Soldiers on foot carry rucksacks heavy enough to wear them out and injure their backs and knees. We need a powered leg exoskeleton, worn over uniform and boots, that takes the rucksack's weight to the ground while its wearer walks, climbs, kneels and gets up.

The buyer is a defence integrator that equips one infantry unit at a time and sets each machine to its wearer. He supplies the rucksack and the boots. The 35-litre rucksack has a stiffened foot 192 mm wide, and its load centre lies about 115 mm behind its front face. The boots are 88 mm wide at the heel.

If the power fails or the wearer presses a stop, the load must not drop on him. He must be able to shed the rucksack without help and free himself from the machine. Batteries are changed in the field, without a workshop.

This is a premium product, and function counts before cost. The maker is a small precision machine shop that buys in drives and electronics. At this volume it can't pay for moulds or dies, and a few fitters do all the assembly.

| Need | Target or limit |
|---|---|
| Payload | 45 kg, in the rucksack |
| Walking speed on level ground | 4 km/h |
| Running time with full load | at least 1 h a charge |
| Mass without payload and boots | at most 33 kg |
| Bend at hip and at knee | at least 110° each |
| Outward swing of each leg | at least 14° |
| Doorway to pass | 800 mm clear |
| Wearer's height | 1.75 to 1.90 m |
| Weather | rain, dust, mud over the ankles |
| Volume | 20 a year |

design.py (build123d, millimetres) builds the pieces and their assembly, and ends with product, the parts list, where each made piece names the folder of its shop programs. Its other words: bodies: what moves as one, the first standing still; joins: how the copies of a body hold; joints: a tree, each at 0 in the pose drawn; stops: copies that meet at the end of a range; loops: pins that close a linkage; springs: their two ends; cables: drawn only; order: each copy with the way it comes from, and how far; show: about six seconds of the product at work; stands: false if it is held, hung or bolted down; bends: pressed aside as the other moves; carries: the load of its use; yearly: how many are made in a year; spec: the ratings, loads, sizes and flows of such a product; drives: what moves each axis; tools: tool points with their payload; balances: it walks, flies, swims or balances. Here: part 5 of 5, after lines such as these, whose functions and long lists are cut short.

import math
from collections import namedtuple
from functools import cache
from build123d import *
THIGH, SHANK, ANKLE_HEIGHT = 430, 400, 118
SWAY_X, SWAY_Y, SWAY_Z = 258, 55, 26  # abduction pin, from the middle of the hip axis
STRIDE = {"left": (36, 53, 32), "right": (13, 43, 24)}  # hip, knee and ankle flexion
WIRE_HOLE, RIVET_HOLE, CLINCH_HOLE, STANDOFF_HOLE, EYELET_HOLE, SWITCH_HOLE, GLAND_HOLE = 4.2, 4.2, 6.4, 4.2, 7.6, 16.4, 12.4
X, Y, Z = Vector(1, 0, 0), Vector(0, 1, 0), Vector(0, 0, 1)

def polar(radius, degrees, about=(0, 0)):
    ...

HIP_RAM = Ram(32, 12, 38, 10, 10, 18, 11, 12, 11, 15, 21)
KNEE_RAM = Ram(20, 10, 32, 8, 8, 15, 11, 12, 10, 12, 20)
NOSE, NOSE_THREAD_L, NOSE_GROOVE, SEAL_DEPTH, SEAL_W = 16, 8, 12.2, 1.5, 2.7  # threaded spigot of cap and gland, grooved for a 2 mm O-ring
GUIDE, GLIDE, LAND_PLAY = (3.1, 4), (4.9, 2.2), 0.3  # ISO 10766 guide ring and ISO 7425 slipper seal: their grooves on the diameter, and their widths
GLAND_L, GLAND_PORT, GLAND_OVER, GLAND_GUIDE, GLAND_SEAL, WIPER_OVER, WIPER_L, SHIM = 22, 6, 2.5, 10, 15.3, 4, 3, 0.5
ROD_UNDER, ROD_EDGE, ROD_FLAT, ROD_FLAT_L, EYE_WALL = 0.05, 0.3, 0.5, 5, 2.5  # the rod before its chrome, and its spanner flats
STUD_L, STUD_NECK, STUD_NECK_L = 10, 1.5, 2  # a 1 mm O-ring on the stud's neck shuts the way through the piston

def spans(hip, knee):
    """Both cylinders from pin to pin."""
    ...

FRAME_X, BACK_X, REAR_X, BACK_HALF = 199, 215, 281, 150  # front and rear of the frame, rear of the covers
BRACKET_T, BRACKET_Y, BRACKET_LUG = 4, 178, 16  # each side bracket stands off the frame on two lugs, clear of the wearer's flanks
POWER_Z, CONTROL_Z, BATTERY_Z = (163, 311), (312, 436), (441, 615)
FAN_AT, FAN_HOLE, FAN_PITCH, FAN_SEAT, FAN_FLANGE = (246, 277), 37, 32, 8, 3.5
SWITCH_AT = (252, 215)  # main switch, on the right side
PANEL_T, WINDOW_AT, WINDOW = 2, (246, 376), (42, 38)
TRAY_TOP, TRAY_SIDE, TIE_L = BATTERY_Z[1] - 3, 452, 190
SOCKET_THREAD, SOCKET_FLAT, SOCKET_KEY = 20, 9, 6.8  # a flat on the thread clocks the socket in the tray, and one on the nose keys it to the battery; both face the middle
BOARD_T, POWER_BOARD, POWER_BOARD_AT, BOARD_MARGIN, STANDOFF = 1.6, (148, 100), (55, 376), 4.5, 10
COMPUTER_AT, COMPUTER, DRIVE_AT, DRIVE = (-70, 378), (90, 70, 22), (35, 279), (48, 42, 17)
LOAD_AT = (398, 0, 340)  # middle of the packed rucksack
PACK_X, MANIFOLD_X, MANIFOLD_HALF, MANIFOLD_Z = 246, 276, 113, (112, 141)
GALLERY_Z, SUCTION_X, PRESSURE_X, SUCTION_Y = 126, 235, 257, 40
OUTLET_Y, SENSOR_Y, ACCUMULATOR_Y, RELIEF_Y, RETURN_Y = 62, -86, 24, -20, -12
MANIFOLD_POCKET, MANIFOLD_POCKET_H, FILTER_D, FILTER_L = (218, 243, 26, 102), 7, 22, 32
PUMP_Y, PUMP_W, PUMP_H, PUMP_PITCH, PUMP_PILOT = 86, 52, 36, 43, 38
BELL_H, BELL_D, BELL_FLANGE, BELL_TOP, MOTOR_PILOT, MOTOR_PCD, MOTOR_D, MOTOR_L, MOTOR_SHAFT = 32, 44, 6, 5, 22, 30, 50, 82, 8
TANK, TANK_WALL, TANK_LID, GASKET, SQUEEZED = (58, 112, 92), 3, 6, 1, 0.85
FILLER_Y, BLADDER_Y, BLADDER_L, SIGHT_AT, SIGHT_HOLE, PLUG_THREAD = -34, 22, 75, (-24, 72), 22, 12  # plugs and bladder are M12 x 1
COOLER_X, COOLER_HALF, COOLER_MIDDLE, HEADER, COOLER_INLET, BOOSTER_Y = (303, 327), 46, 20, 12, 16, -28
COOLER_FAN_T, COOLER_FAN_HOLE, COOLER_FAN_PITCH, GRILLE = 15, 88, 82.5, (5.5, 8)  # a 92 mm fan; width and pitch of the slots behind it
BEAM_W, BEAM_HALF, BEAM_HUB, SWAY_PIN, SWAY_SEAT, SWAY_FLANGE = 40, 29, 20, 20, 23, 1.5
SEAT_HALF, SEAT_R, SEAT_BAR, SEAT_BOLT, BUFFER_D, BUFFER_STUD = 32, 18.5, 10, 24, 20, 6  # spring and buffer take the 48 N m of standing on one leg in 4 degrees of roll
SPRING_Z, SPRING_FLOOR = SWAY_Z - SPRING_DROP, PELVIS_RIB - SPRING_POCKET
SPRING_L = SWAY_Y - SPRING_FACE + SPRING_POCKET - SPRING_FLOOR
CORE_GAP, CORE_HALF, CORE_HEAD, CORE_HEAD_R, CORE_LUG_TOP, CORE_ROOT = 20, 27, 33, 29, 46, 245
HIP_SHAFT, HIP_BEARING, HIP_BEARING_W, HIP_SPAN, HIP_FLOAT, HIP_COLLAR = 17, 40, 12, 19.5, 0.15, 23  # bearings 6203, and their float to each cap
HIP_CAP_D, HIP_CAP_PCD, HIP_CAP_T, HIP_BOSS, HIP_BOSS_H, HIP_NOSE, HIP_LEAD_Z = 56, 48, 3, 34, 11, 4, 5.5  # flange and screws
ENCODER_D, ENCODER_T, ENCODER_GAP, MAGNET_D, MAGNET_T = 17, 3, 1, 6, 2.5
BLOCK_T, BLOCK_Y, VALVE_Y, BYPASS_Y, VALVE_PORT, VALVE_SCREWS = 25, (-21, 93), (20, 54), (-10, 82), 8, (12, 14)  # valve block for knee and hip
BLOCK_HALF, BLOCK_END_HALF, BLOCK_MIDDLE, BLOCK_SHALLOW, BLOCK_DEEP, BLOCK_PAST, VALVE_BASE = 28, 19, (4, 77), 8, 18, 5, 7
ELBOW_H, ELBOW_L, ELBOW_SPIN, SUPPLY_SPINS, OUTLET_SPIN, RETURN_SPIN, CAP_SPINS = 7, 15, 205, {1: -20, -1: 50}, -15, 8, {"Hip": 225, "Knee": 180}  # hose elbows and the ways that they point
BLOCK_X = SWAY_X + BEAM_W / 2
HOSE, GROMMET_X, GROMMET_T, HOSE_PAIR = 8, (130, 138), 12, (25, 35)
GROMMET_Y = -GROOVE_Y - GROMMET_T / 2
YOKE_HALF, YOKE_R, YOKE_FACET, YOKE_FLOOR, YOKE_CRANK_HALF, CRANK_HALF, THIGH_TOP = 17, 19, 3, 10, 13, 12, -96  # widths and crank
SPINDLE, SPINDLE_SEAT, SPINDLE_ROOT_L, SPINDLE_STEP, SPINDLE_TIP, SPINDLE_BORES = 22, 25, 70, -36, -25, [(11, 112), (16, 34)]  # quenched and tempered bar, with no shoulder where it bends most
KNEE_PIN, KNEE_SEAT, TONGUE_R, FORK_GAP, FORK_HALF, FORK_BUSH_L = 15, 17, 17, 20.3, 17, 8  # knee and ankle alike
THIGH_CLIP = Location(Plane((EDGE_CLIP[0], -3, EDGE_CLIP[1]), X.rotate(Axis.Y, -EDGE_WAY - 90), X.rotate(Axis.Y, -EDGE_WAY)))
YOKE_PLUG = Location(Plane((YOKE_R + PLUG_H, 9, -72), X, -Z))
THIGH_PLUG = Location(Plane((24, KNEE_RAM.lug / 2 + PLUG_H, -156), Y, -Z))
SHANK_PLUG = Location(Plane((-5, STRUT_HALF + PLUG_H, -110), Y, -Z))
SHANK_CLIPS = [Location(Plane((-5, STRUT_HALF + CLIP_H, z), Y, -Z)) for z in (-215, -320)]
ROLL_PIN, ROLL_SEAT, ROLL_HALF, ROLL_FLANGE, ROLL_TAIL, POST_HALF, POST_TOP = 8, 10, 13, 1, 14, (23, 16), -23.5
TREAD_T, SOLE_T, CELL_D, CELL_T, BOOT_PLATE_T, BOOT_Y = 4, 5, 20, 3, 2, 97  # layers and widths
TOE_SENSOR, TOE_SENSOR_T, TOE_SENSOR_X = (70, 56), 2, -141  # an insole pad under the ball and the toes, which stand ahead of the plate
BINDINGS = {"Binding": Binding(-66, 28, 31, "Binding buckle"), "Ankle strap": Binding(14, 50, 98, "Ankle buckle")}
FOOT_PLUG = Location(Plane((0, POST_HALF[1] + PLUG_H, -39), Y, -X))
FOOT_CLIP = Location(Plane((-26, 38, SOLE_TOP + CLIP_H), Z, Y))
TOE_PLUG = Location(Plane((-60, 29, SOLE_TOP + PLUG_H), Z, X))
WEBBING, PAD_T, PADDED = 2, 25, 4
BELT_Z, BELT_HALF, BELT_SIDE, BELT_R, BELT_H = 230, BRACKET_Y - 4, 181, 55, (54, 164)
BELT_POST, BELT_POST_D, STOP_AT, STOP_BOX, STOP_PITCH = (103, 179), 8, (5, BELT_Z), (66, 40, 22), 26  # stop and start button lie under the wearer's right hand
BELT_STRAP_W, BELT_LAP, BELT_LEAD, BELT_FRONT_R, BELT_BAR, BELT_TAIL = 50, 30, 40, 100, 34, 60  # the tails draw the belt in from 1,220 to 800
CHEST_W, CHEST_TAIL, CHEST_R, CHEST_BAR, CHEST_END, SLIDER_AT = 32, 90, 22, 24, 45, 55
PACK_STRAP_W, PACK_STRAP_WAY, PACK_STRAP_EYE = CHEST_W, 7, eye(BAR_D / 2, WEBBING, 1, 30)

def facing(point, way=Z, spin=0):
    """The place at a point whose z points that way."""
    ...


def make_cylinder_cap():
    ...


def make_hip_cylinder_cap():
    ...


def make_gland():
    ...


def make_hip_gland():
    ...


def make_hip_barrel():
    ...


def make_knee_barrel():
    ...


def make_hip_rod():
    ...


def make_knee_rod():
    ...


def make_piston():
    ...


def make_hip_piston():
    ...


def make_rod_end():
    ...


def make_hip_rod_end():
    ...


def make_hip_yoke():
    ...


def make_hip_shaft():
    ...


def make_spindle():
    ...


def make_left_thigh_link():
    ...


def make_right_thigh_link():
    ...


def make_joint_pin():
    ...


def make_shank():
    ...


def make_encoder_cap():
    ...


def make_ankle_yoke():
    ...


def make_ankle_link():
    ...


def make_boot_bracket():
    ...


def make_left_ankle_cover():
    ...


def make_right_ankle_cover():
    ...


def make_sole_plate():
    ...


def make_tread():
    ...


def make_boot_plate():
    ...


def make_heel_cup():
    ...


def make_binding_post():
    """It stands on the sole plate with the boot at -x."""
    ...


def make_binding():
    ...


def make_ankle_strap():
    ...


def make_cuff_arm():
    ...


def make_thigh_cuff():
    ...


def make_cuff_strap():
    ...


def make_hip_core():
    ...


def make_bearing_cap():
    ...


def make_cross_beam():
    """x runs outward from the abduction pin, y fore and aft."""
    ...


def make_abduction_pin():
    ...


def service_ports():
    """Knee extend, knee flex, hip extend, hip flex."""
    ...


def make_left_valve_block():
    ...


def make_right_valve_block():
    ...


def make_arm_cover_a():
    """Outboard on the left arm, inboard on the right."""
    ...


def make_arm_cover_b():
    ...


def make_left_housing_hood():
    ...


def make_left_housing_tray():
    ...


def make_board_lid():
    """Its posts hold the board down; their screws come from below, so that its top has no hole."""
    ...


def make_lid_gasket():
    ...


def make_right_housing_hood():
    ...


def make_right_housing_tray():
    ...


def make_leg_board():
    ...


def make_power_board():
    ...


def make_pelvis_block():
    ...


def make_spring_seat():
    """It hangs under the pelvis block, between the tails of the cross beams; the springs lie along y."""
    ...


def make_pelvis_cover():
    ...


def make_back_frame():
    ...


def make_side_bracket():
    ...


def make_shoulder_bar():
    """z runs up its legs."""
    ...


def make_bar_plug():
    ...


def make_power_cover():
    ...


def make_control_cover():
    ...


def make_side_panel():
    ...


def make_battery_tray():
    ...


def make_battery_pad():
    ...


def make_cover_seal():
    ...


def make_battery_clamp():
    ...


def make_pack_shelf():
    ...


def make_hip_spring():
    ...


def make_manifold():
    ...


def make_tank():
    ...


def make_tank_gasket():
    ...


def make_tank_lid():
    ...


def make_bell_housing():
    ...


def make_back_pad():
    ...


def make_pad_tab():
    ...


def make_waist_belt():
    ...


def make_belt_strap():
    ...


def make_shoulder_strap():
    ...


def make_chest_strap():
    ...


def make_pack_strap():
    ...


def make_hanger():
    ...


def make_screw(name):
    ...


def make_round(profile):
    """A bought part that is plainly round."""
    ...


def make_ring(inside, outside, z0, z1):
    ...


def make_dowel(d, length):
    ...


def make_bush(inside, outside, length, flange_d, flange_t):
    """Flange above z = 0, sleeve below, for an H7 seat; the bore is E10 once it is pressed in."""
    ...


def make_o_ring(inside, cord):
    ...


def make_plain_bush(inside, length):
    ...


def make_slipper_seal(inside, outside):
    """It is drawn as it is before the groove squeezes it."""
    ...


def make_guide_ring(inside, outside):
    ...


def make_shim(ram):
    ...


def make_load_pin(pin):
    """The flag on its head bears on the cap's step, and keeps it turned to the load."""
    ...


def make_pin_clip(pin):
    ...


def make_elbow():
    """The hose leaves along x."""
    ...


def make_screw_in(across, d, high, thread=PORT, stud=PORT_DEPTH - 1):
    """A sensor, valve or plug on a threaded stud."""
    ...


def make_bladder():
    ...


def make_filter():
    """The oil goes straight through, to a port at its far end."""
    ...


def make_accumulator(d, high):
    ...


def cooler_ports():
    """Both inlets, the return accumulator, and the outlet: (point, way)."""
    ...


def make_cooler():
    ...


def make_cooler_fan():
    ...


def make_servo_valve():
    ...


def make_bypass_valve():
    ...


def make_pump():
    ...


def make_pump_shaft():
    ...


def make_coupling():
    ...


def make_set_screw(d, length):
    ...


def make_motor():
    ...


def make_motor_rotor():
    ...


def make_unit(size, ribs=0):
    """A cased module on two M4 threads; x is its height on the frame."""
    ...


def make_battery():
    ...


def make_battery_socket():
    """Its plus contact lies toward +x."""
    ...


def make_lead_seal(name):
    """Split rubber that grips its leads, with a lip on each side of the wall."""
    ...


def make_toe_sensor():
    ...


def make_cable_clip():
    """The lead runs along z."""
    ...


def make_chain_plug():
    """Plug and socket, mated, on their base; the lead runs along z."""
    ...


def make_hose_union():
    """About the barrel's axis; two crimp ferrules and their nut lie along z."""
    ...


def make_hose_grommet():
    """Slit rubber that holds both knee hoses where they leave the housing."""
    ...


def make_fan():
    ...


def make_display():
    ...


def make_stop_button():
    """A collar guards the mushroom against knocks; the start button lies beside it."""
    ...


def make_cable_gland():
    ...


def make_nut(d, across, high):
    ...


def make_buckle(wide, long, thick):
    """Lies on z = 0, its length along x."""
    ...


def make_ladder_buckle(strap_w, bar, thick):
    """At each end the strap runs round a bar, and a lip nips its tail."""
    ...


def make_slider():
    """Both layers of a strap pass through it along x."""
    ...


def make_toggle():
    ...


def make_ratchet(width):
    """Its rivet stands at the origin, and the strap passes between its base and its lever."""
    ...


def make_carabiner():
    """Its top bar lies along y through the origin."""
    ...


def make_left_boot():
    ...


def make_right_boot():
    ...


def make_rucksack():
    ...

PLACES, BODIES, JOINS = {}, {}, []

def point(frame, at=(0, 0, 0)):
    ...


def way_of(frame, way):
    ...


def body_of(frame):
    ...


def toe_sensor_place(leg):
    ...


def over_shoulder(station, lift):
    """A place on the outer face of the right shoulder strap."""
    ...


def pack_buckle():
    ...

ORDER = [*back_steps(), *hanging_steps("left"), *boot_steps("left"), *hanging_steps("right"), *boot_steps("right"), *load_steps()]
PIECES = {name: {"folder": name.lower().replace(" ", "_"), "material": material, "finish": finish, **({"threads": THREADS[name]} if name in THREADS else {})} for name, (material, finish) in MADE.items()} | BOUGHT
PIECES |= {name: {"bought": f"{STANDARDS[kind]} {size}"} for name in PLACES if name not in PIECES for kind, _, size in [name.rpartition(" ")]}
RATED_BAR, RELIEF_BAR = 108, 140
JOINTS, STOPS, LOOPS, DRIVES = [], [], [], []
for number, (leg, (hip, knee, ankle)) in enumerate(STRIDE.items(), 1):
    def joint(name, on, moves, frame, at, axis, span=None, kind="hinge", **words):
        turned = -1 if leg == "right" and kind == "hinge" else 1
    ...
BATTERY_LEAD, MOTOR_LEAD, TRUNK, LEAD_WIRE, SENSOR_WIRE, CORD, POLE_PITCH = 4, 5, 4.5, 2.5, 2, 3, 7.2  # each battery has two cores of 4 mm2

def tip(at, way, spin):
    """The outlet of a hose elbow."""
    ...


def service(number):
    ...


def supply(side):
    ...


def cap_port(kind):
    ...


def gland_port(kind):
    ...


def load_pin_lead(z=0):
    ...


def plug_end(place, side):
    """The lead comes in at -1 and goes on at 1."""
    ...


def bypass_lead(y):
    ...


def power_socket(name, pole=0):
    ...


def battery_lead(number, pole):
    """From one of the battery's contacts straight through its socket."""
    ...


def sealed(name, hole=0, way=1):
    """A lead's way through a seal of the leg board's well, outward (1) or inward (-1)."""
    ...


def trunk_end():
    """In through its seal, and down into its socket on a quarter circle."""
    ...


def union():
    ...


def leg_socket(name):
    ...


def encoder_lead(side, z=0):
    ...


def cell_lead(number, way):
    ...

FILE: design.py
def cable(leg, d, *route):
    """A route names a body and then the points on it. A place's z points the way that the cable runs; at the last one it points back, out of the terminal."""
    frames, entries = [], []
    for entry in route:
        if isinstance(entry, str):
            frame = f"{leg} {entry}".strip()
        else:
            frames.append(frame)
            entries.append(entry)
    points, ways = [Vector(point(frame, entry.position if isinstance(entry, Location) else entry)) for frame, entry in zip(frames, entries)], []
    for k, (frame, entry) in enumerate(zip(frames, entries)):
        if isinstance(entry, Location):
            ways.append(Vector(way_of(frame, Plane(entry).z_dir)) * (-1 if k == len(entries) - 1 else 1))
        else:
            come, go = points[k] - points[k - 1], points[k + 1] - points[k]
            ways.append(come * (go.length / come.length) + go * (come.length / go.length))
    return {"d": d, "finish": "black rubber", "through": [[body_of(frame), list(at), [round(v, 4) for v in way.normalized()]] for frame, at, way in zip(frames, points, ways)]}


def leg_cables(leg):
    return [
        cable(leg, HOSE, "back", tip((PRESSURE_X, -OUTLET_Y, MANIFOLD_Z[0] - FILTER_L), -Z, OUTLET_SPIN), (319, -68, 79), (342, -104, 72), "hip arm", supply(1)),  # pressure hose
        cable(leg, HOSE, "hip arm", supply(-1), (319, 113, -18), "back", (313, -86, -36), tip(*cooler_ports()[0], -90)),  # return hose
        cable(leg, HOSE, "hip arm", service(2), (250, 30, 64), "hip barrel", cap_port("Hip")),  # hip, extend
        cable(leg, HOSE, "hip arm", service(3), (234, 34, 60), (194, 17, 61), (142, 5, 58), "hip barrel", gland_port("Hip")),  # hip, flex
        cable(leg, HOSE, "hip arm", service(0), (222, -34, 60), (200, -43, 51), (186, -45, 44), facing((GROMMET_X[1], GROMMET_Y, HOSE_PAIR[0]), -X), (91, -44, 27), (62, -52, 29), (15, -92, -11), (23, -93, -38), "thigh", (97, -18, -66), "knee barrel", cap_port("Knee")),  # knee, extend
        cable(leg, HOSE, "hip arm", service(1), (240, -1, 63), (200, -32, 63), (172, -40, 48), facing((GROMMET_X[1], GROMMET_Y, HOSE_PAIR[1]), -X), (98, -40, 35), (53, -46, 31), (14, -77, 4), (15, -80, -36), "thigh", (89, -20, -80), "knee barrel", *union(), (22, 6, 140), gland_port("Knee")),  # knee, flex
        cable(leg, LEAD_WIRE, "hip arm", leg_socket("hip bypass valve"), (295, 66, -19), (301, 70, -16), *sealed("valves", 1.5), (325, 74, -12), (328, 80, 1), bypass_lead(BYPASS_Y[1])),  # hip bypass valve
        cable(leg, LEAD_WIRE, "hip arm", leg_socket("hip valve"), (297, 65, -15), *sealed("valves", 0.5), (331, 59, -2), facing((BLOCK_X + BLOCK_T + 27, VALVE_Y[1], SWAY_Z - 10), -Z)),  # hip valve
        cable(leg, LEAD_WIRE, "hip arm", leg_socket("knee valve"), (290, 62, -15), *sealed("valves", -0.5), (333, 37, -6), facing((BLOCK_X + BLOCK_T + 27, VALVE_Y[0], SWAY_Z - 10), -Z)),  # knee valve
        cable(leg, LEAD_WIRE, "hip arm", leg_socket("bypass valve"), (287, 58, -14), *sealed("valves", -1.5), (336, 37, 0), (324, 5, -10), bypass_lead(BYPASS_Y[0])),  # knee bypass valve
        cable(leg, LEAD_WIRE, "hip arm", leg_socket("pressure sensor"), (264, 55, -16), *sealed("sensors", 1.5), (271, 16, -16), facing((BLOCK_X + BLOCK_T - BLOCK_DEEP - 5, service_ports()[0], SWAY_Z - BLOCK_HALF - 14), -X)),  # knee pressure sensor
        cable(leg, LEAD_WIRE, "hip arm", leg_socket("hip load pin"), (258, 52, -15), *sealed("sensors", 0.5), (255, -3, -13), (245, -37, -2), (239, -41, 13), "hip barrel", load_pin_lead()),  # hip load pin
        cable(leg, LEAD_WIRE, "hip arm", leg_socket("hip encoder"), (253, 48, -14), *sealed("sensors", -0.5), (245, 4, -14), (224, -17, -13), (198, -37, -1), (162, -27, 17), (128, -30, 19), (82, -30, 28), (48, -30, 35), (18, -37, 40), (0, -38, 18), facing((0, -CORE_HEAD - HIP_LEAD_Z, ENCODER_D / 2 - 0.1), Z)),  # hip encoder
        cable(leg, LEAD_WIRE, "hip arm", leg_socket("leg loom"), (248, 47, -14), *sealed("sensors", -1.5), (217, 13, -14), (197, 8, -13), (141, -2, -9), (92, 5, -6), (60, 5, -9), (44, 7, -21), (43, 27, -68), "hip yoke", (29, 49, -60), (25, 33, -38), plug_end(YOKE_PLUG, -1)),  # leg loom
        cable(leg, SENSOR_WIRE, "hip yoke", plug_end(YOKE_PLUG, 1), "thigh", (36, 22, -108), (58, 32, -102), "knee barrel", load_pin_lead(-3)),  # knee load pin
        cable(leg, SENSOR_WIRE, "knee barrel", load_pin_lead(3), "thigh", (52, 28, -114), plug_end(THIGH_PLUG, -1)),  # on to the knee's plug
        cable(leg, SENSOR_WIRE, "thigh", plug_end(THIGH_PLUG, 1), (20, 6, -195), (13, 3, -233), (-4, -2, -272), (-17, -5, -320), THIGH_CLIP, (29, -5, -382), "shank", (35, -20, 2), encoder_lead(1)),  # knee encoder
        cable(leg, SENSOR_WIRE, "shank", encoder_lead(-1), (-29, -17, -3), (-37, 0, -25), (-24, 13, -52), plug_end(SHANK_PLUG, -1)),  # on to the shank's plug
        cable(leg, SENSOR_WIRE, "shank", plug_end(SHANK_PLUG, 1), *SHANK_CLIPS, (-14, 13, -352), (-25, -3, -379), (-23, -18, -398), encoder_lead(-1, -SHANK)),
        cable(leg, SENSOR_WIRE, "shank", encoder_lead(1, -SHANK), (23.5, -18, -399), (40, 6, -383), "foot", (50, 30, -15), (38, 26, -42), plug_end(FOOT_PLUG, -1)),  # on to the foot's plug
        cable(leg, SENSOR_WIRE, "foot", plug_end(FOOT_PLUG, 1), (-29, 22, -62), (-10, 22, -92), FOOT_CLIP, (-2, 55, -107.5), cell_lead(2, 200)),  # foot load cells
        cable(leg, SENSOR_WIRE, "foot", cell_lead(2, 90), cell_lead(3, -90)),
        cable(leg, SENSOR_WIRE, "foot", cell_lead(3, 180), cell_lead(1, 0)),
        cable(leg, SENSOR_WIRE, "foot", cell_lead(1, -90), cell_lead(0, 90)),
        cable(leg, SENSOR_WIRE, "foot", cell_lead(0, 200), (-95, 50, -107), (-89, 34, -105), plug_end(TOE_PLUG, -1)),  # on to the insole's plug
        cable(leg, SENSOR_WIRE, "foot", plug_end(TOE_PLUG, 1), (-33, 32, -71), (-44, 37, -7), (-56, 46, 49), (-61, 63, 56), (-66, 73, 26), (-76, 89, -61), (-82, 94, -86), toe_sensor_place(leg) * facing((TOE_SENSOR[0] / 2, 0, TOE_SENSOR_T / 2), X)),  # toe sensor; its lead goes in over the boot's collar
        cable(leg, MOTOR_LEAD, "back", facing((BACK_X + DRIVE[2], 14 - DRIVE_AT[0], DRIVE_AT[1] - 16), X), (245, -25, 266), (254, -39, 275), facing((*polar(MOTOR_D / 2 - 2, 80, (PACK_X, -PUMP_Y)), MANIFOLD_Z[1] + PUMP_H + BELL_H + MOTOR_L - 7), Vector(polar(1, 80)))),  # motor
    ]


CABLES = [
    *leg_cables("left"),
    *leg_cables("right"),
    cable("", HOSE, "back", tip(*cooler_ports()[-1], 180 + RETURN_SPIN), tip((SUCTION_X, RETURN_Y, MANIFOLD_Z[0]), -Z, -RETURN_SPIN)),  # cooler to tank
    cable("", BATTERY_LEAD, "back", *battery_lead(0, -1), (248, -29, 419), (241, -11, 416), power_socket("left battery", -1)),  # left battery, minus
    cable("", BATTERY_LEAD, "back", *battery_lead(0, 1), (254, -18, 414), (244, -2, 416), power_socket("left battery", 1)),  # left battery, plus
    cable("", BATTERY_LEAD, "back", *battery_lead(1, -1), (248, 36, 424), power_socket("right battery", -1)),  # right battery, minus
    cable("", BATTERY_LEAD, "back", *battery_lead(1, 1), (242, 38, 426), power_socket("right battery", 1)),  # right battery, plus
    cable("", MOTOR_LEAD, "back", power_socket("left drive"), (246, -4, 336), (256, -19, 312), facing((BACK_X + DRIVE[2], -DRIVE_AT[0] + 6, DRIVE_AT[1] + 17), X)),  # left drive
    cable("", MOTOR_LEAD, "back", power_socket("right drive"), (249, 30, 333), (253, 29, 310), facing((BACK_X + DRIVE[2], DRIVE_AT[0] - 6, DRIVE_AT[1] + 17), X)),  # right drive
    cable("", LEAD_WIRE, "back", power_socket("left CAN"), (243, 0, 322), (247, -17, 313), (247, -26, 308), facing((BACK_X + DRIVE[2], -DRIVE_AT[0] - 14, DRIVE_AT[1] + 17), X)),  # left drive's CAN and enable
    cable("", LEAD_WIRE, "back", power_socket("right CAN"), (240, 35, 326), (247, 42, 311), facing((BACK_X + DRIVE[2], DRIVE_AT[0] + 14, DRIVE_AT[1] + 17), X)),  # right drive's CAN and enable
    cable("", TRUNK, "back", power_socket("computer"), (253, 45, 343), (262, 17, 355), (256, -31, 374), facing((BACK_X + COMPUTER[2], COMPUTER_AT[0] + 30, COMPUTER_AT[1]), X)),  # computer
    cable("", LEAD_WIRE, "back", facing((BACK_X + COMPUTER[2], COMPUTER_AT[0] - 35, COMPUTER_AT[1]), X), (252, -118, 377), facing((WINDOW_AT[0] + 8, PANEL_T + 9 - BACK_HALF, WINDOW_AT[1]), Y)),  # display
    cable("", TRUNK, "back", power_socket("stop button"), (266, 102, 337), (268, 78, 370), (247, 112, 386), *[facing((WINDOW_AT[0], BACK_HALF - PANEL_T + y, WINDOW_AT[1]), Y) for y in (-8, 22)], (228, 196, 358), (194, 198, 331), (153, 194, 301), (89, 189, 256), facing((STOP_AT[0] + STOP_BOX[0] / 2, BELT_HALF + STOP_BOX[2] / 2, STOP_AT[1]), X)),  # stop button
    cable("", LEAD_WIRE, "back", power_socket("main switch"), (246, 106, 414), (263, 106, 365), (257, 120, 309), (256, 114, 242), facing((SWITCH_AT[0], BACK_HALF - 20, SWITCH_AT[1]), -Y)),  # main switch
    cable("", LEAD_WIRE, "back", power_socket("left fan"), (241, -31, 325), (244, -56, 317), (246, -103, 297), (246, -117, 285), facing((FAN_AT[0], FAN_SEAT + 10 - BACK_HALF, FAN_AT[1]), Y)),  # left fan
    cable("", LEAD_WIRE, "back", power_socket("right fan"), (243, 110, 322), (248, 117, 290), facing((FAN_AT[0], BACK_HALF - FAN_SEAT - 10, FAN_AT[1]), -Y)),  # right fan
    cable("", LEAD_WIRE, "back", power_socket("cooler fan"), (240, 119, 318), (233, 121, 280), (245, 120, 200), (256, 120, 120), (285, 100, 94), (326, 73, 72), facing((COOLER_X[1] + COOLER_FAN_T / 2, COOLER_HALF, COOLER_MIDDLE + 30), Y)),  # cooler fan
    cable("", LEAD_WIRE, "back", facing((BACK_X + COMPUTER[2] - 9, COMPUTER_AT[0] - 30, COMPUTER_AT[1] - COMPUTER[1] / 2), -Z), (229, -117, 301), (232, -119, 220), (235, -122, 127), (230, -105, 94), (245, -94, 76), facing((PRESSURE_X, SENSOR_Y, MANIFOLD_Z[0] - 22), -Z)),  # supply sensor

    cable("", TRUNK, "back", power_socket("left leg"), (246, -6, 334), (245, -40, 321), (229, -84, 306), (222, -102, 284), (220, -111, 214), (221, -117, 114), (223, -111, 44), (231, -109, -14), "left hip arm", *trunk_end()),  # left trunk loom
    cable("", TRUNK, "back", power_socket("right leg"), (250, 105, 309), (234, 117, 267), (226, 117, 197), (221, 116, 107), (222, 110, 48), (231, 109, -14), "right hip arm", *trunk_end()),  # right trunk loom
    cable("", CORD, "back", pack_buckle() * facing((0, PACK_STRAP_W / 2 + 2, 1.2), Y), (250, 50, 640), (175, 84, 650), *[over_shoulder(k, CORD) * facing((0, 0, 0), -X) for k in (-9, -8, -7)], over_shoulder(-6, 0) * facing((6, 0, 4), X)),  # the pack's release cord
]


def gait(seconds, left, right, turns, spread=0):
    move = {}
    for leg, (hip, knee, ankle) in (("left", left), ("right", right)):
        move |= {f"{leg} {kind.lower()} stroke": round(length - spans(*STRIDE[leg][:2])[kind], 2) for kind, length in spans(hip, knee).items()}
        move |= {f"{leg} ankle": ankle - STRIDE[leg][2], f"{leg} pump": 360 * turns}
    return {"move": move | {f"left {name}": spread for name in ("hip abduction", "leg rotation", "ankle roll")}, "seconds": seconds}


def copies(piece, shape):
    return [place * shape for place in PLACES[piece]]


if __name__ == "__main__":
    assembly = Compound(children=[
        *copies("Back frame", make_back_frame()),  # Back frame
        *copies("Pelvis block", make_pelvis_block()),  # Pelvis block
        *copies("Side bracket", make_side_bracket()),  # Side bracket
        *copies("Shoulder bar", make_shoulder_bar()),  # Shoulder bar
        *copies("Bar plug", make_bar_plug()),  # Bar plug
        *copies("Battery tray", make_battery_tray()),  # Battery tray
        *copies("Battery pad", make_battery_pad()),  # Battery pad
        *copies("Battery clamp", make_battery_clamp()),  # Battery clamp
        *copies("Pack shelf", make_pack_shelf()),  # Pack shelf
        *copies("Side panel", make_side_panel()),  # Side panel
        *copies("Power cover", make_power_cover()),  # Power cover
        *copies("Control cover", make_control_cover()),  # Control cover
        *copies("Pelvis cover", make_pelvis_cover()),  # Pelvis cover
        *copies("Power board", make_power_board()),  # Power board
        *copies("Leg board", make_leg_board()),  # Leg board
        *copies("Manifold", make_manifold()),  # Manifold
        *copies("Tank", make_tank()),  # Tank
        *copies("Tank lid", make_tank_lid()),  # Tank lid
        *copies("Tank gasket", make_tank_gasket()),  # Tank gasket
        *copies("Bell housing", make_bell_housing()),  # Bell housing
        *copies("Abduction pin", make_abduction_pin()),  # Abduction pin
        *copies("Hip spring", make_hip_spring()),  # Hip spring
        *copies("Cross beam", make_cross_beam()),  # Cross beam
        *copies("Hip core", make_hip_core()),  # Hip core
        *copies("Bearing cap", make_bearing_cap()),  # Bearing cap
        *copies("Hip shaft", make_hip_shaft()),  # Hip shaft
        *copies("Left valve block", make_left_valve_block()),  # Left valve block
        *copies("Right valve block", make_right_valve_block()),  # Right valve block
        *copies("Arm cover A", make_arm_cover_a()),  # Arm cover A
        *copies("Arm cover B", make_arm_cover_b()),  # Arm cover B
        *copies("Left housing hood", make_left_housing_hood()),  # Left housing hood
        *copies("Right housing hood", make_right_housing_hood()),  # Right housing hood
        *copies("Left housing tray", make_left_housing_tray()),  # Left housing tray
        *copies("Right housing tray", make_right_housing_tray()),  # Right housing tray
        *copies("Cylinder cap", make_cylinder_cap()),  # Cylinder cap
        *copies("Gland", make_gland()),  # Gland
        *copies("Hip barrel", make_hip_barrel()),  # Hip barrel
        *copies("Knee barrel", make_knee_barrel()),  # Knee barrel
        *copies("Hip rod", make_hip_rod()),  # Hip rod
        *copies("Knee rod", make_knee_rod()),  # Knee rod
        *copies("Piston", make_piston()),  # Piston
        *copies("Rod end", make_rod_end()),  # Rod end
        *copies("Hip yoke", make_hip_yoke()),  # Hip yoke
        *copies("Spindle", make_spindle()),  # Spindle
        *copies("Left thigh link", make_left_thigh_link()),  # Left thigh link
        *copies("Right thigh link", make_right_thigh_link()),  # Right thigh link
        *copies("Thigh cuff", make_thigh_cuff()),  # Thigh cuff
        *copies("Cuff strap", make_cuff_strap()),  # Cuff strap
        *copies("Joint pin", make_joint_pin()),  # Joint pin
        *copies("Encoder cap", make_encoder_cap()),  # Encoder cap
        *copies("Shank", make_shank()),  # Shank
        *copies("Ankle yoke", make_ankle_yoke()),  # Ankle yoke
        *copies("Ankle link", make_ankle_link()),  # Ankle link
        *copies("Boot bracket", make_boot_bracket()),  # Boot bracket
        *copies("Left ankle cover", make_left_ankle_cover()),  # Left ankle cover
        *copies("Right ankle cover", make_right_ankle_cover()),  # Right ankle cover
        *copies("Sole plate", make_sole_plate()),  # Sole plate
        *copies("Tread", make_tread()),  # Tread
        *copies("Boot plate", make_boot_plate()),  # Boot plate
        *copies("Heel cup", make_heel_cup()),  # Heel cup
        *copies("Binding", make_binding()),  # Binding
        *copies("Back pad", make_back_pad()),  # Back pad
        *copies("Pad tab", make_pad_tab()),  # Pad tab
        *copies("Waist belt", make_waist_belt()),  # Waist belt
        *copies("Shoulder strap", make_shoulder_strap()),  # Shoulder strap
        *copies("Chest strap", make_chest_strap()),  # Chest strap
        *copies("Pack strap", make_pack_strap()),  # Pack strap
        *copies("Hanger", make_hanger()),  # Hanger
        *copies("Belt strap", make_belt_strap()),  # Belt strap
        *copies("Binding post", make_binding_post()),  # Binding post
        *copies("Cover seal", make_cover_seal()),  # Cover seal
        *copies("Spring seat", make_spring_seat()),  # Spring seat
        *copies("Hip cylinder cap", make_hip_cylinder_cap()),  # Hip cylinder cap
        *copies("Hip gland", make_hip_gland()),  # Hip gland
        *copies("Hip piston", make_hip_piston()),  # Hip piston
        *copies("Hip rod end", make_hip_rod_end()),  # Hip rod end
        *copies("Ankle strap", make_ankle_strap()),  # Ankle strap
        *copies("Cuff arm", make_cuff_arm()),  # Cuff arm
        *copies("Board lid", make_board_lid()),  # Board lid
        *copies("Lid gasket", make_lid_gasket()),  # Lid gasket
        *copies("Hip bearing outer ring", make_ring(24.8, HIP_BEARING, 0, HIP_BEARING_W)),  # Hip bearing outer ring
        *copies("Hip bearing inner ring", make_ring(HIP_SHAFT, 24.4, 0, HIP_BEARING_W)),  # Hip bearing inner ring
        *copies("Spacer ring", make_ring(HIP_SHAFT + 0.1, HIP_COLLAR, 0, HIP_SPAN - YOKE_HALF)),  # Spacer ring
        *copies("Pivot bush", make_bush(SWAY_PIN, SWAY_SEAT, 11.5, 30, SWAY_FLANGE)),  # Pivot bush
        *copies("Spindle bush", make_bush(SPINDLE, SPINDLE_SEAT, 20, 30, SWAY_FLANGE)),  # Spindle bush
        *copies("Fork bush", make_plain_bush(KNEE_PIN, FORK_BUSH_L)),  # Fork bush
        *copies("Roll bush", make_bush(ROLL_PIN, ROLL_SEAT, 10, 15, ROLL_FLANGE)),  # Roll bush
        *copies("Pin set screw", make_set_screw(5, 8)),  # Pin set screw
        *copies("Roll buffer", make_round([(0, -BUFFER_STUD), (5, -BUFFER_STUD, 0.6), (5, 0), (BUFFER_D, 0), (BUFFER_D, SPRING_L, 2), (0, SPRING_L)])),  # Roll buffer
        *copies("Lug bush", make_plain_bush(KNEE_RAM.pin, KNEE_RAM.lug)),  # Lug bush
        *copies("Eye bush", make_plain_bush(KNEE_RAM.pin, KNEE_RAM.eye_t)),  # Eye bush
        *copies("Load pin", make_load_pin(KNEE_RAM.pin)),  # Load pin
        *copies("Pin clip", make_pin_clip(KNEE_RAM.pin)),  # Pin clip
        *copies("Piston seal", make_slipper_seal(KNEE_RAM.bore - GLIDE[0], KNEE_RAM.bore)),  # Piston seal
        *copies("Rod seal", make_slipper_seal(KNEE_RAM.rod, KNEE_RAM.rod + GLIDE[0])),  # Rod seal
        *copies("Piston guide", make_guide_ring(KNEE_RAM.bore - GUIDE[0], KNEE_RAM.bore - 0.05)),  # Piston guide
        *copies("Rod guide", make_guide_ring(KNEE_RAM.rod, KNEE_RAM.rod + GUIDE[0])),  # Rod guide
        *copies("Head seal", make_o_ring(KNEE_RAM.bore - 2 * SEAL_DEPTH, 2)),  # Head seal
        *copies("Stud seal", make_o_ring(KNEE_RAM.stud - STUD_NECK, 1)),  # Stud seal
        *copies("Wiper", make_ring(KNEE_RAM.rod - ROD_UNDER, KNEE_RAM.rod + WIPER_OVER, 0, WIPER_L)),  # Wiper
        *copies("Gland shim", make_shim(KNEE_RAM)),  # Gland shim
        *copies("Hip lug bush", make_plain_bush(HIP_RAM.pin, HIP_RAM.lug)),  # Hip lug bush
        *copies("Hip eye bush", make_plain_bush(HIP_RAM.pin, HIP_RAM.eye_t)),  # Hip eye bush
        *copies("Hip load pin", make_load_pin(HIP_RAM.pin)),  # Hip load pin
        *copies("Hip pin clip", make_pin_clip(HIP_RAM.pin)),  # Hip pin clip
        *copies("Hip piston seal", make_slipper_seal(HIP_RAM.bore - GLIDE[0], HIP_RAM.bore)),  # Hip piston seal
        *copies("Hip rod seal", make_slipper_seal(HIP_RAM.rod, HIP_RAM.rod + GLIDE[0])),  # Hip rod seal
        *copies("Hip piston guide", make_guide_ring(HIP_RAM.bore - GUIDE[0], HIP_RAM.bore - 0.05)),  # Hip piston guide
        *copies("Hip rod guide", make_guide_ring(HIP_RAM.rod, HIP_RAM.rod + GUIDE[0])),  # Hip rod guide
        *copies("Hip head seal", make_o_ring(HIP_RAM.bore - 2 * SEAL_DEPTH, 2)),  # Hip head seal
        *copies("Hip stud seal", make_o_ring(HIP_RAM.stud - STUD_NECK, 1)),  # Hip stud seal
        *copies("Hip wiper", make_ring(HIP_RAM.rod - ROD_UNDER, HIP_RAM.rod + WIPER_OVER, 0, WIPER_L)),  # Hip wiper
        *copies("Hip gland shim", make_shim(HIP_RAM)),  # Hip gland shim
        *copies("Hose elbow", make_elbow()),  # Hose elbow
        *copies("Plug 5", make_ring(0, 5, -5, 0)),  # Plug 5
        *copies("Plug 8", make_ring(0, 8, -8, 0)),  # Plug 8
        *copies("Plug 10", make_ring(0, 10, -10, 0)),  # Plug 10
        *copies("Check valve", make_ring(4, 8, -8, 0)),  # Check valve
        *copies("Relief valve", make_screw_in(15, 14, 36)),  # Relief valve
        *copies("Back-pressure valve", make_screw_in(15, 14, 24)),  # Back-pressure valve
        *copies("Pressure filter", make_filter()),  # Pressure filter
        *copies("Accumulator", make_accumulator(44, 63)),  # Accumulator
        *copies("Return accumulator", make_accumulator(40, 60)),  # Return accumulator
        *copies("Oil cooler", make_cooler()),  # Oil cooler
        *copies("Cooler fan", make_cooler_fan()),  # Cooler fan
        *copies("Fill coupling", make_screw_in(17, 14, 20, PLUG_THREAD, TANK_LID)),  # Fill coupling
        *copies("Supply sensor", make_screw_in(11, 10, 22)),  # Supply sensor
        *copies("Pressure sensor", make_screw_in(11, 10, 22)),  # Pressure sensor
        *copies("Sight plug", make_screw_in(17, 15, 7, PLUG_THREAD, TANK_LID)),  # Sight plug
        *copies("Bladder", make_bladder()),  # Bladder
        *copies("Knee valve", make_servo_valve()),  # Knee valve
        *copies("Hip valve", make_servo_valve()),  # Hip valve
        *copies("Right knee valve", make_servo_valve()),  # Right knee valve
        *copies("Right hip valve", make_servo_valve()),  # Right hip valve
        *copies("Bypass valve", make_bypass_valve()),  # Bypass valve
        *copies("Pump", make_pump()),  # Pump
        *copies("Pump shaft", make_pump_shaft()),  # Pump shaft
        *copies("Coupling", make_coupling()),  # Coupling
        *copies("Set screw", make_set_screw(3, 5)),  # Set screw
        *copies("Motor", make_motor()),  # Motor
        *copies("Motor rotor", make_motor_rotor()),  # Motor rotor
        *copies("Servo drive", make_unit(DRIVE, 4)),  # Servo drive
        *copies("Computer", make_unit(COMPUTER, 7)),  # Computer
        *copies("Battery", make_battery()),  # Battery
        *copies("Fan", make_fan()),  # Fan
        *copies("Display", make_display()),  # Display
        *copies("Stop button", make_stop_button()),  # Stop button
        *copies("Cable gland", make_cable_gland()),  # Cable gland
        *copies("Gland nut", make_nut(12, 17, 4)),  # Gland nut
        *copies("Main switch", make_round([(0, -20), (14, -20), (14, -12), (16, -12), (16, 0), (18, 0), (18, 1.5, 0.5), (0, 1.5)])),  # Main switch
        *copies("Battery socket", make_battery_socket()),  # Battery socket
        *copies("Socket nut", make_nut(SOCKET_THREAD, 24, 2.8)),  # Socket nut
        *copies("Button nut", make_nut(16, 19, 4)),  # Button nut
        *copies("Encoder", make_ring(0, ENCODER_D - 0.2, 0, ENCODER_T)),  # Encoder
        *copies("Hose grommet", make_hose_grommet()),  # Hose grommet
        *copies("Hose union", make_hose_union()),  # Hose union
        *copies("Lead seal", make_lead_seal("valves")),  # Lead seal
        *copies("Trunk seal", make_lead_seal("trunk")),  # Trunk seal
        *copies("Chain plug", make_chain_plug()),  # Chain plug
        *copies("Cable clip", make_cable_clip()),  # Cable clip
        *copies("Eyelet", make_round([(5.3, -WEBBING), (7.5, -WEBBING), (7.5, 0), (13, 0), (13, 1), (5.3, 1)])),  # Eyelet
        *copies("Grommet", make_ring(3, WIRE_HOLE, -6, 0)),  # Grommet
        *copies("Encoder magnet", make_ring(0, MAGNET_D, 0, MAGNET_T)),  # Encoder magnet
        *copies("Foot load cell", make_ring(0, CELL_D, 0, CELL_T)),  # Foot load cell
        *copies("Toe sensor", make_toe_sensor()),  # Toe sensor
        *copies("Standoff", make_ring(3, 4.2, 0, STANDOFF)),  # Standoff
        *copies("Insert M4", make_ring(4, 5, -8, 0)),  # Insert M4
        *copies("Clinch nut", make_round([(5, -0.9), (6.4, -0.9), (6.4, 0), (8.7, 0), (8.7, 2), (5, 2)])),  # Clinch nut
        *copies("Tie rod", make_round([(0, -TIE_L), (5, -TIE_L, 0.6), (5, 0), (0, 0)])),  # Tie rod
        *copies("Rod sleeve", make_ring(5.1, 7.9, *BATTERY_Z)),  # Rod sleeve
        *copies("Wave washer", make_ring(5.3, 10, 0, 0.5)),  # Wave washer
        *copies("Knurled nut", make_round([(5, 0), (10, 0), (10, 6.5), (20, 6.5), (20, 11.5), (5, 11.5)])),  # Knurled nut
        *copies("Pin washer", make_ring(8.4, 24, 0, 2)),  # Pin washer
        *copies("Rivet", make_round([(0, -6.4), (4, -6), (7, -4), (4, -4), (4, 0), (7, 0), (4, 2), (0, 2.4)])),  # Rivet
        *copies("Belt buckle", make_ladder_buckle(BELT_STRAP_W, BELT_BAR, 15)),  # Belt buckle
        *copies("Chest buckle", make_ladder_buckle(CHEST_W, CHEST_BAR, 13)),  # Chest buckle
        *copies("Strap slider", make_slider()),  # Strap slider
        *copies("Belt post", make_round([(5, 0), (BELT_POST_D, 0), (BELT_POST_D, BRACKET_Y - BELT_HALF + PADDED), (22, BRACKET_Y - BELT_HALF + PADDED), (22, 9.5, 0.5), (5, 9.5)])),  # Belt post
        *copies("Release toggle", make_toggle()),  # Release toggle
        *copies("Pack buckle", make_buckle(PACK_STRAP_W + 4, 48, 7)),  # Pack buckle
        *copies("Binding buckle", make_ratchet(BINDINGS["Binding"].width)),  # Binding buckle
        *copies("Ankle buckle", make_ratchet(BINDINGS["Ankle strap"].width)),  # Ankle buckle
        *copies("Carabiner", make_carabiner()),  # Carabiner
        *copies("Rucksack", make_rucksack()),  # Rucksack
        *copies("Left boot", make_left_boot()),  # Left boot
        *copies("Right boot", make_right_boot()),  # Right boot
        *copies("Button screw M3x6", make_screw("ISO7380 M3x6")),  # Button screw M3x6
        *copies("Button screw M3x8", make_screw("ISO7380 M3x8")),  # Button screw M3x8
        *copies("Button screw M4x8", make_screw("ISO7380 M4x8")),  # Button screw M4x8
        *copies("Button screw M4x12", make_screw("ISO7380 M4x12")),  # Button screw M4x12
        *copies("Button screw M4x25", make_screw("ISO7380 M4x25")),  # Button screw M4x25
        *copies("Button screw M5x10", make_screw("ISO7380 M5x10")),  # Button screw M5x10
        *copies("Button screw M5x12", make_screw("ISO7380 M5x12")),  # Button screw M5x12
        *copies("Button screw M5x16", make_screw("ISO7380 M5x16")),  # Button screw M5x16
        *copies("Button screw M5x30", make_screw("ISO7380 M5x30")),  # Button screw M5x30
        *copies("Dowel 10x70", make_dowel(10, 70)),  # Dowel 10x70
        *copies("Dowel 5x32", make_dowel(5, 32)),  # Dowel 5x32
        *copies("Dowel 6x28", make_dowel(6, 28)),  # Dowel 6x28
        *copies("Dowel 6x32", make_dowel(6, 32)),  # Dowel 6x32
        *copies("Dowel 8x24", make_dowel(8, 24)),  # Dowel 8x24
        *copies("Dowel 8x45", make_dowel(8, 45)),  # Dowel 8x45
        *copies("Dowel 8x50", make_dowel(8, 50)),  # Dowel 8x50
        *copies("Dowel 10x26", make_dowel(10, 26)),  # Dowel 10x26
        *copies("Screw M2.5x10", make_screw("ISO4762 M2.5x10")),  # Screw M2.5x10
        *copies("Screw M3x10", make_screw("ISO4762 M3x10")),  # Screw M3x10
        *copies("Screw M3x12", make_screw("ISO4762 M3x12")),  # Screw M3x12
        *copies("Screw M4x12", make_screw("ISO4762 M4x12")),  # Screw M4x12
        *copies("Screw M4x16", make_screw("ISO4762 M4x16")),  # Screw M4x16
        *copies("Screw M4x30", make_screw("ISO4762 M4x30")),  # Screw M4x30
        *copies("Screw M4x50", make_screw("ISO4762 M4x50")),  # Screw M4x50
        *copies("Screw M5x110", make_screw("ISO4762 M5x110")),  # Screw M5x110
        *copies("Screw M5x16", make_screw("ISO4762 M5x16")),  # Screw M5x16
        *copies("Screw M6x20", make_screw("ISO4762 M6x20")),  # Screw M6x20
        *copies("Screw M6x25", make_screw("ISO4762 M6x25")),  # Screw M6x25
        *copies("Screw M8x12", make_screw("ISO4762 M8x12")),  # Screw M8x12
        *copies("Screw M8x25", make_screw("ISO4762 M8x25")),  # Screw M8x25
        *copies("Screw M8x70", make_screw("ISO4762 M8x70")),  # Screw M8x70
        *copies("Tapping screw 2.9x13", make_screw("TAPPING 2.9x13")),  # Tapping screw 2.9x13
        *copies("Tapping screw 2.9x25", make_screw("TAPPING 2.9x25")),  # Tapping screw 2.9x25
        *copies("Tapping screw 2.9x9.5", make_screw("TAPPING 2.9x9.5")),  # Tapping screw 2.9x9.5
    ])

product = {
    "name": "Hydraulic load-carrying leg exoskeleton",
    "yearly": 20,
    "pieces": PIECES,
    "bodies": BODIES,
    "joins": JOINS,
    "joints": JOINTS,
    "stops": STOPS,
    "loops": LOOPS,
    "drives": DRIVES,
    "springs": [{"copy": f"Hip spring-{k}", "from": ["back", point(f"{leg} back", (SWAY_X, -SPRING_FLOOR, SPRING_Z))], "to": [f"{leg} hip arm", point(f"{leg} back", (SWAY_X, -SPRING_FLOOR - SPRING_L, SPRING_Z))]}
                for k, leg in enumerate(STRIDE, 1)],
    "bends": [[f"Roll buffer-{k}", f"Cross beam-{k}"] for k in (1, 2)],
    "tools": [{"on": "Pack shelf-1", "at": point("back", LOAD_AT), "payload_kg": 45}],
    "carries": [{"on": ["Pack shelf-1"], "newtons": 441}],
    "balances": True,  # it walks on its wearer, who keeps the balance
    "stands": False,
    "cables": CABLES,
    "order": ORDER,
    "show": [
        gait(0.8, (24, 50, 41), (62, 95, 30), 2),
        gait(0.8, (6, 40, 30), (58, 50, 0), 4),
        gait(0.8, (62, 95, 30), (36, 56, 35), 6),
        gait(0.8, (58, 50, 0), (6, 40, 30), 8),
        gait(1.4, (105, 112, 22), (36, 56, 35), 10, 14),
        gait(1.4, STRIDE["left"], STRIDE["right"], 12),
    ],
    "spec": {
        "grams": 30000,
        "volts": 48,
        "loads": [*[{"in": copy, "bar": RELIEF_BAR} for copy in ("Manifold-1", "Left valve block-1", "Hip barrel-1", "Knee barrel-1")], {"in": "Tank-1", "bar": 0.3}],
        "flows": [{"of": "oil", "bar": RELIEF_BAR, "in": point("back", (PRESSURE_X, -PUMP_Y, MANIFOLD_Z[1] - 2)), "out": point("back", (PRESSURE_X, -OUTLET_Y, MANIFOLD_Z[0] + 2)), "bore": 3.5}],
    },
}
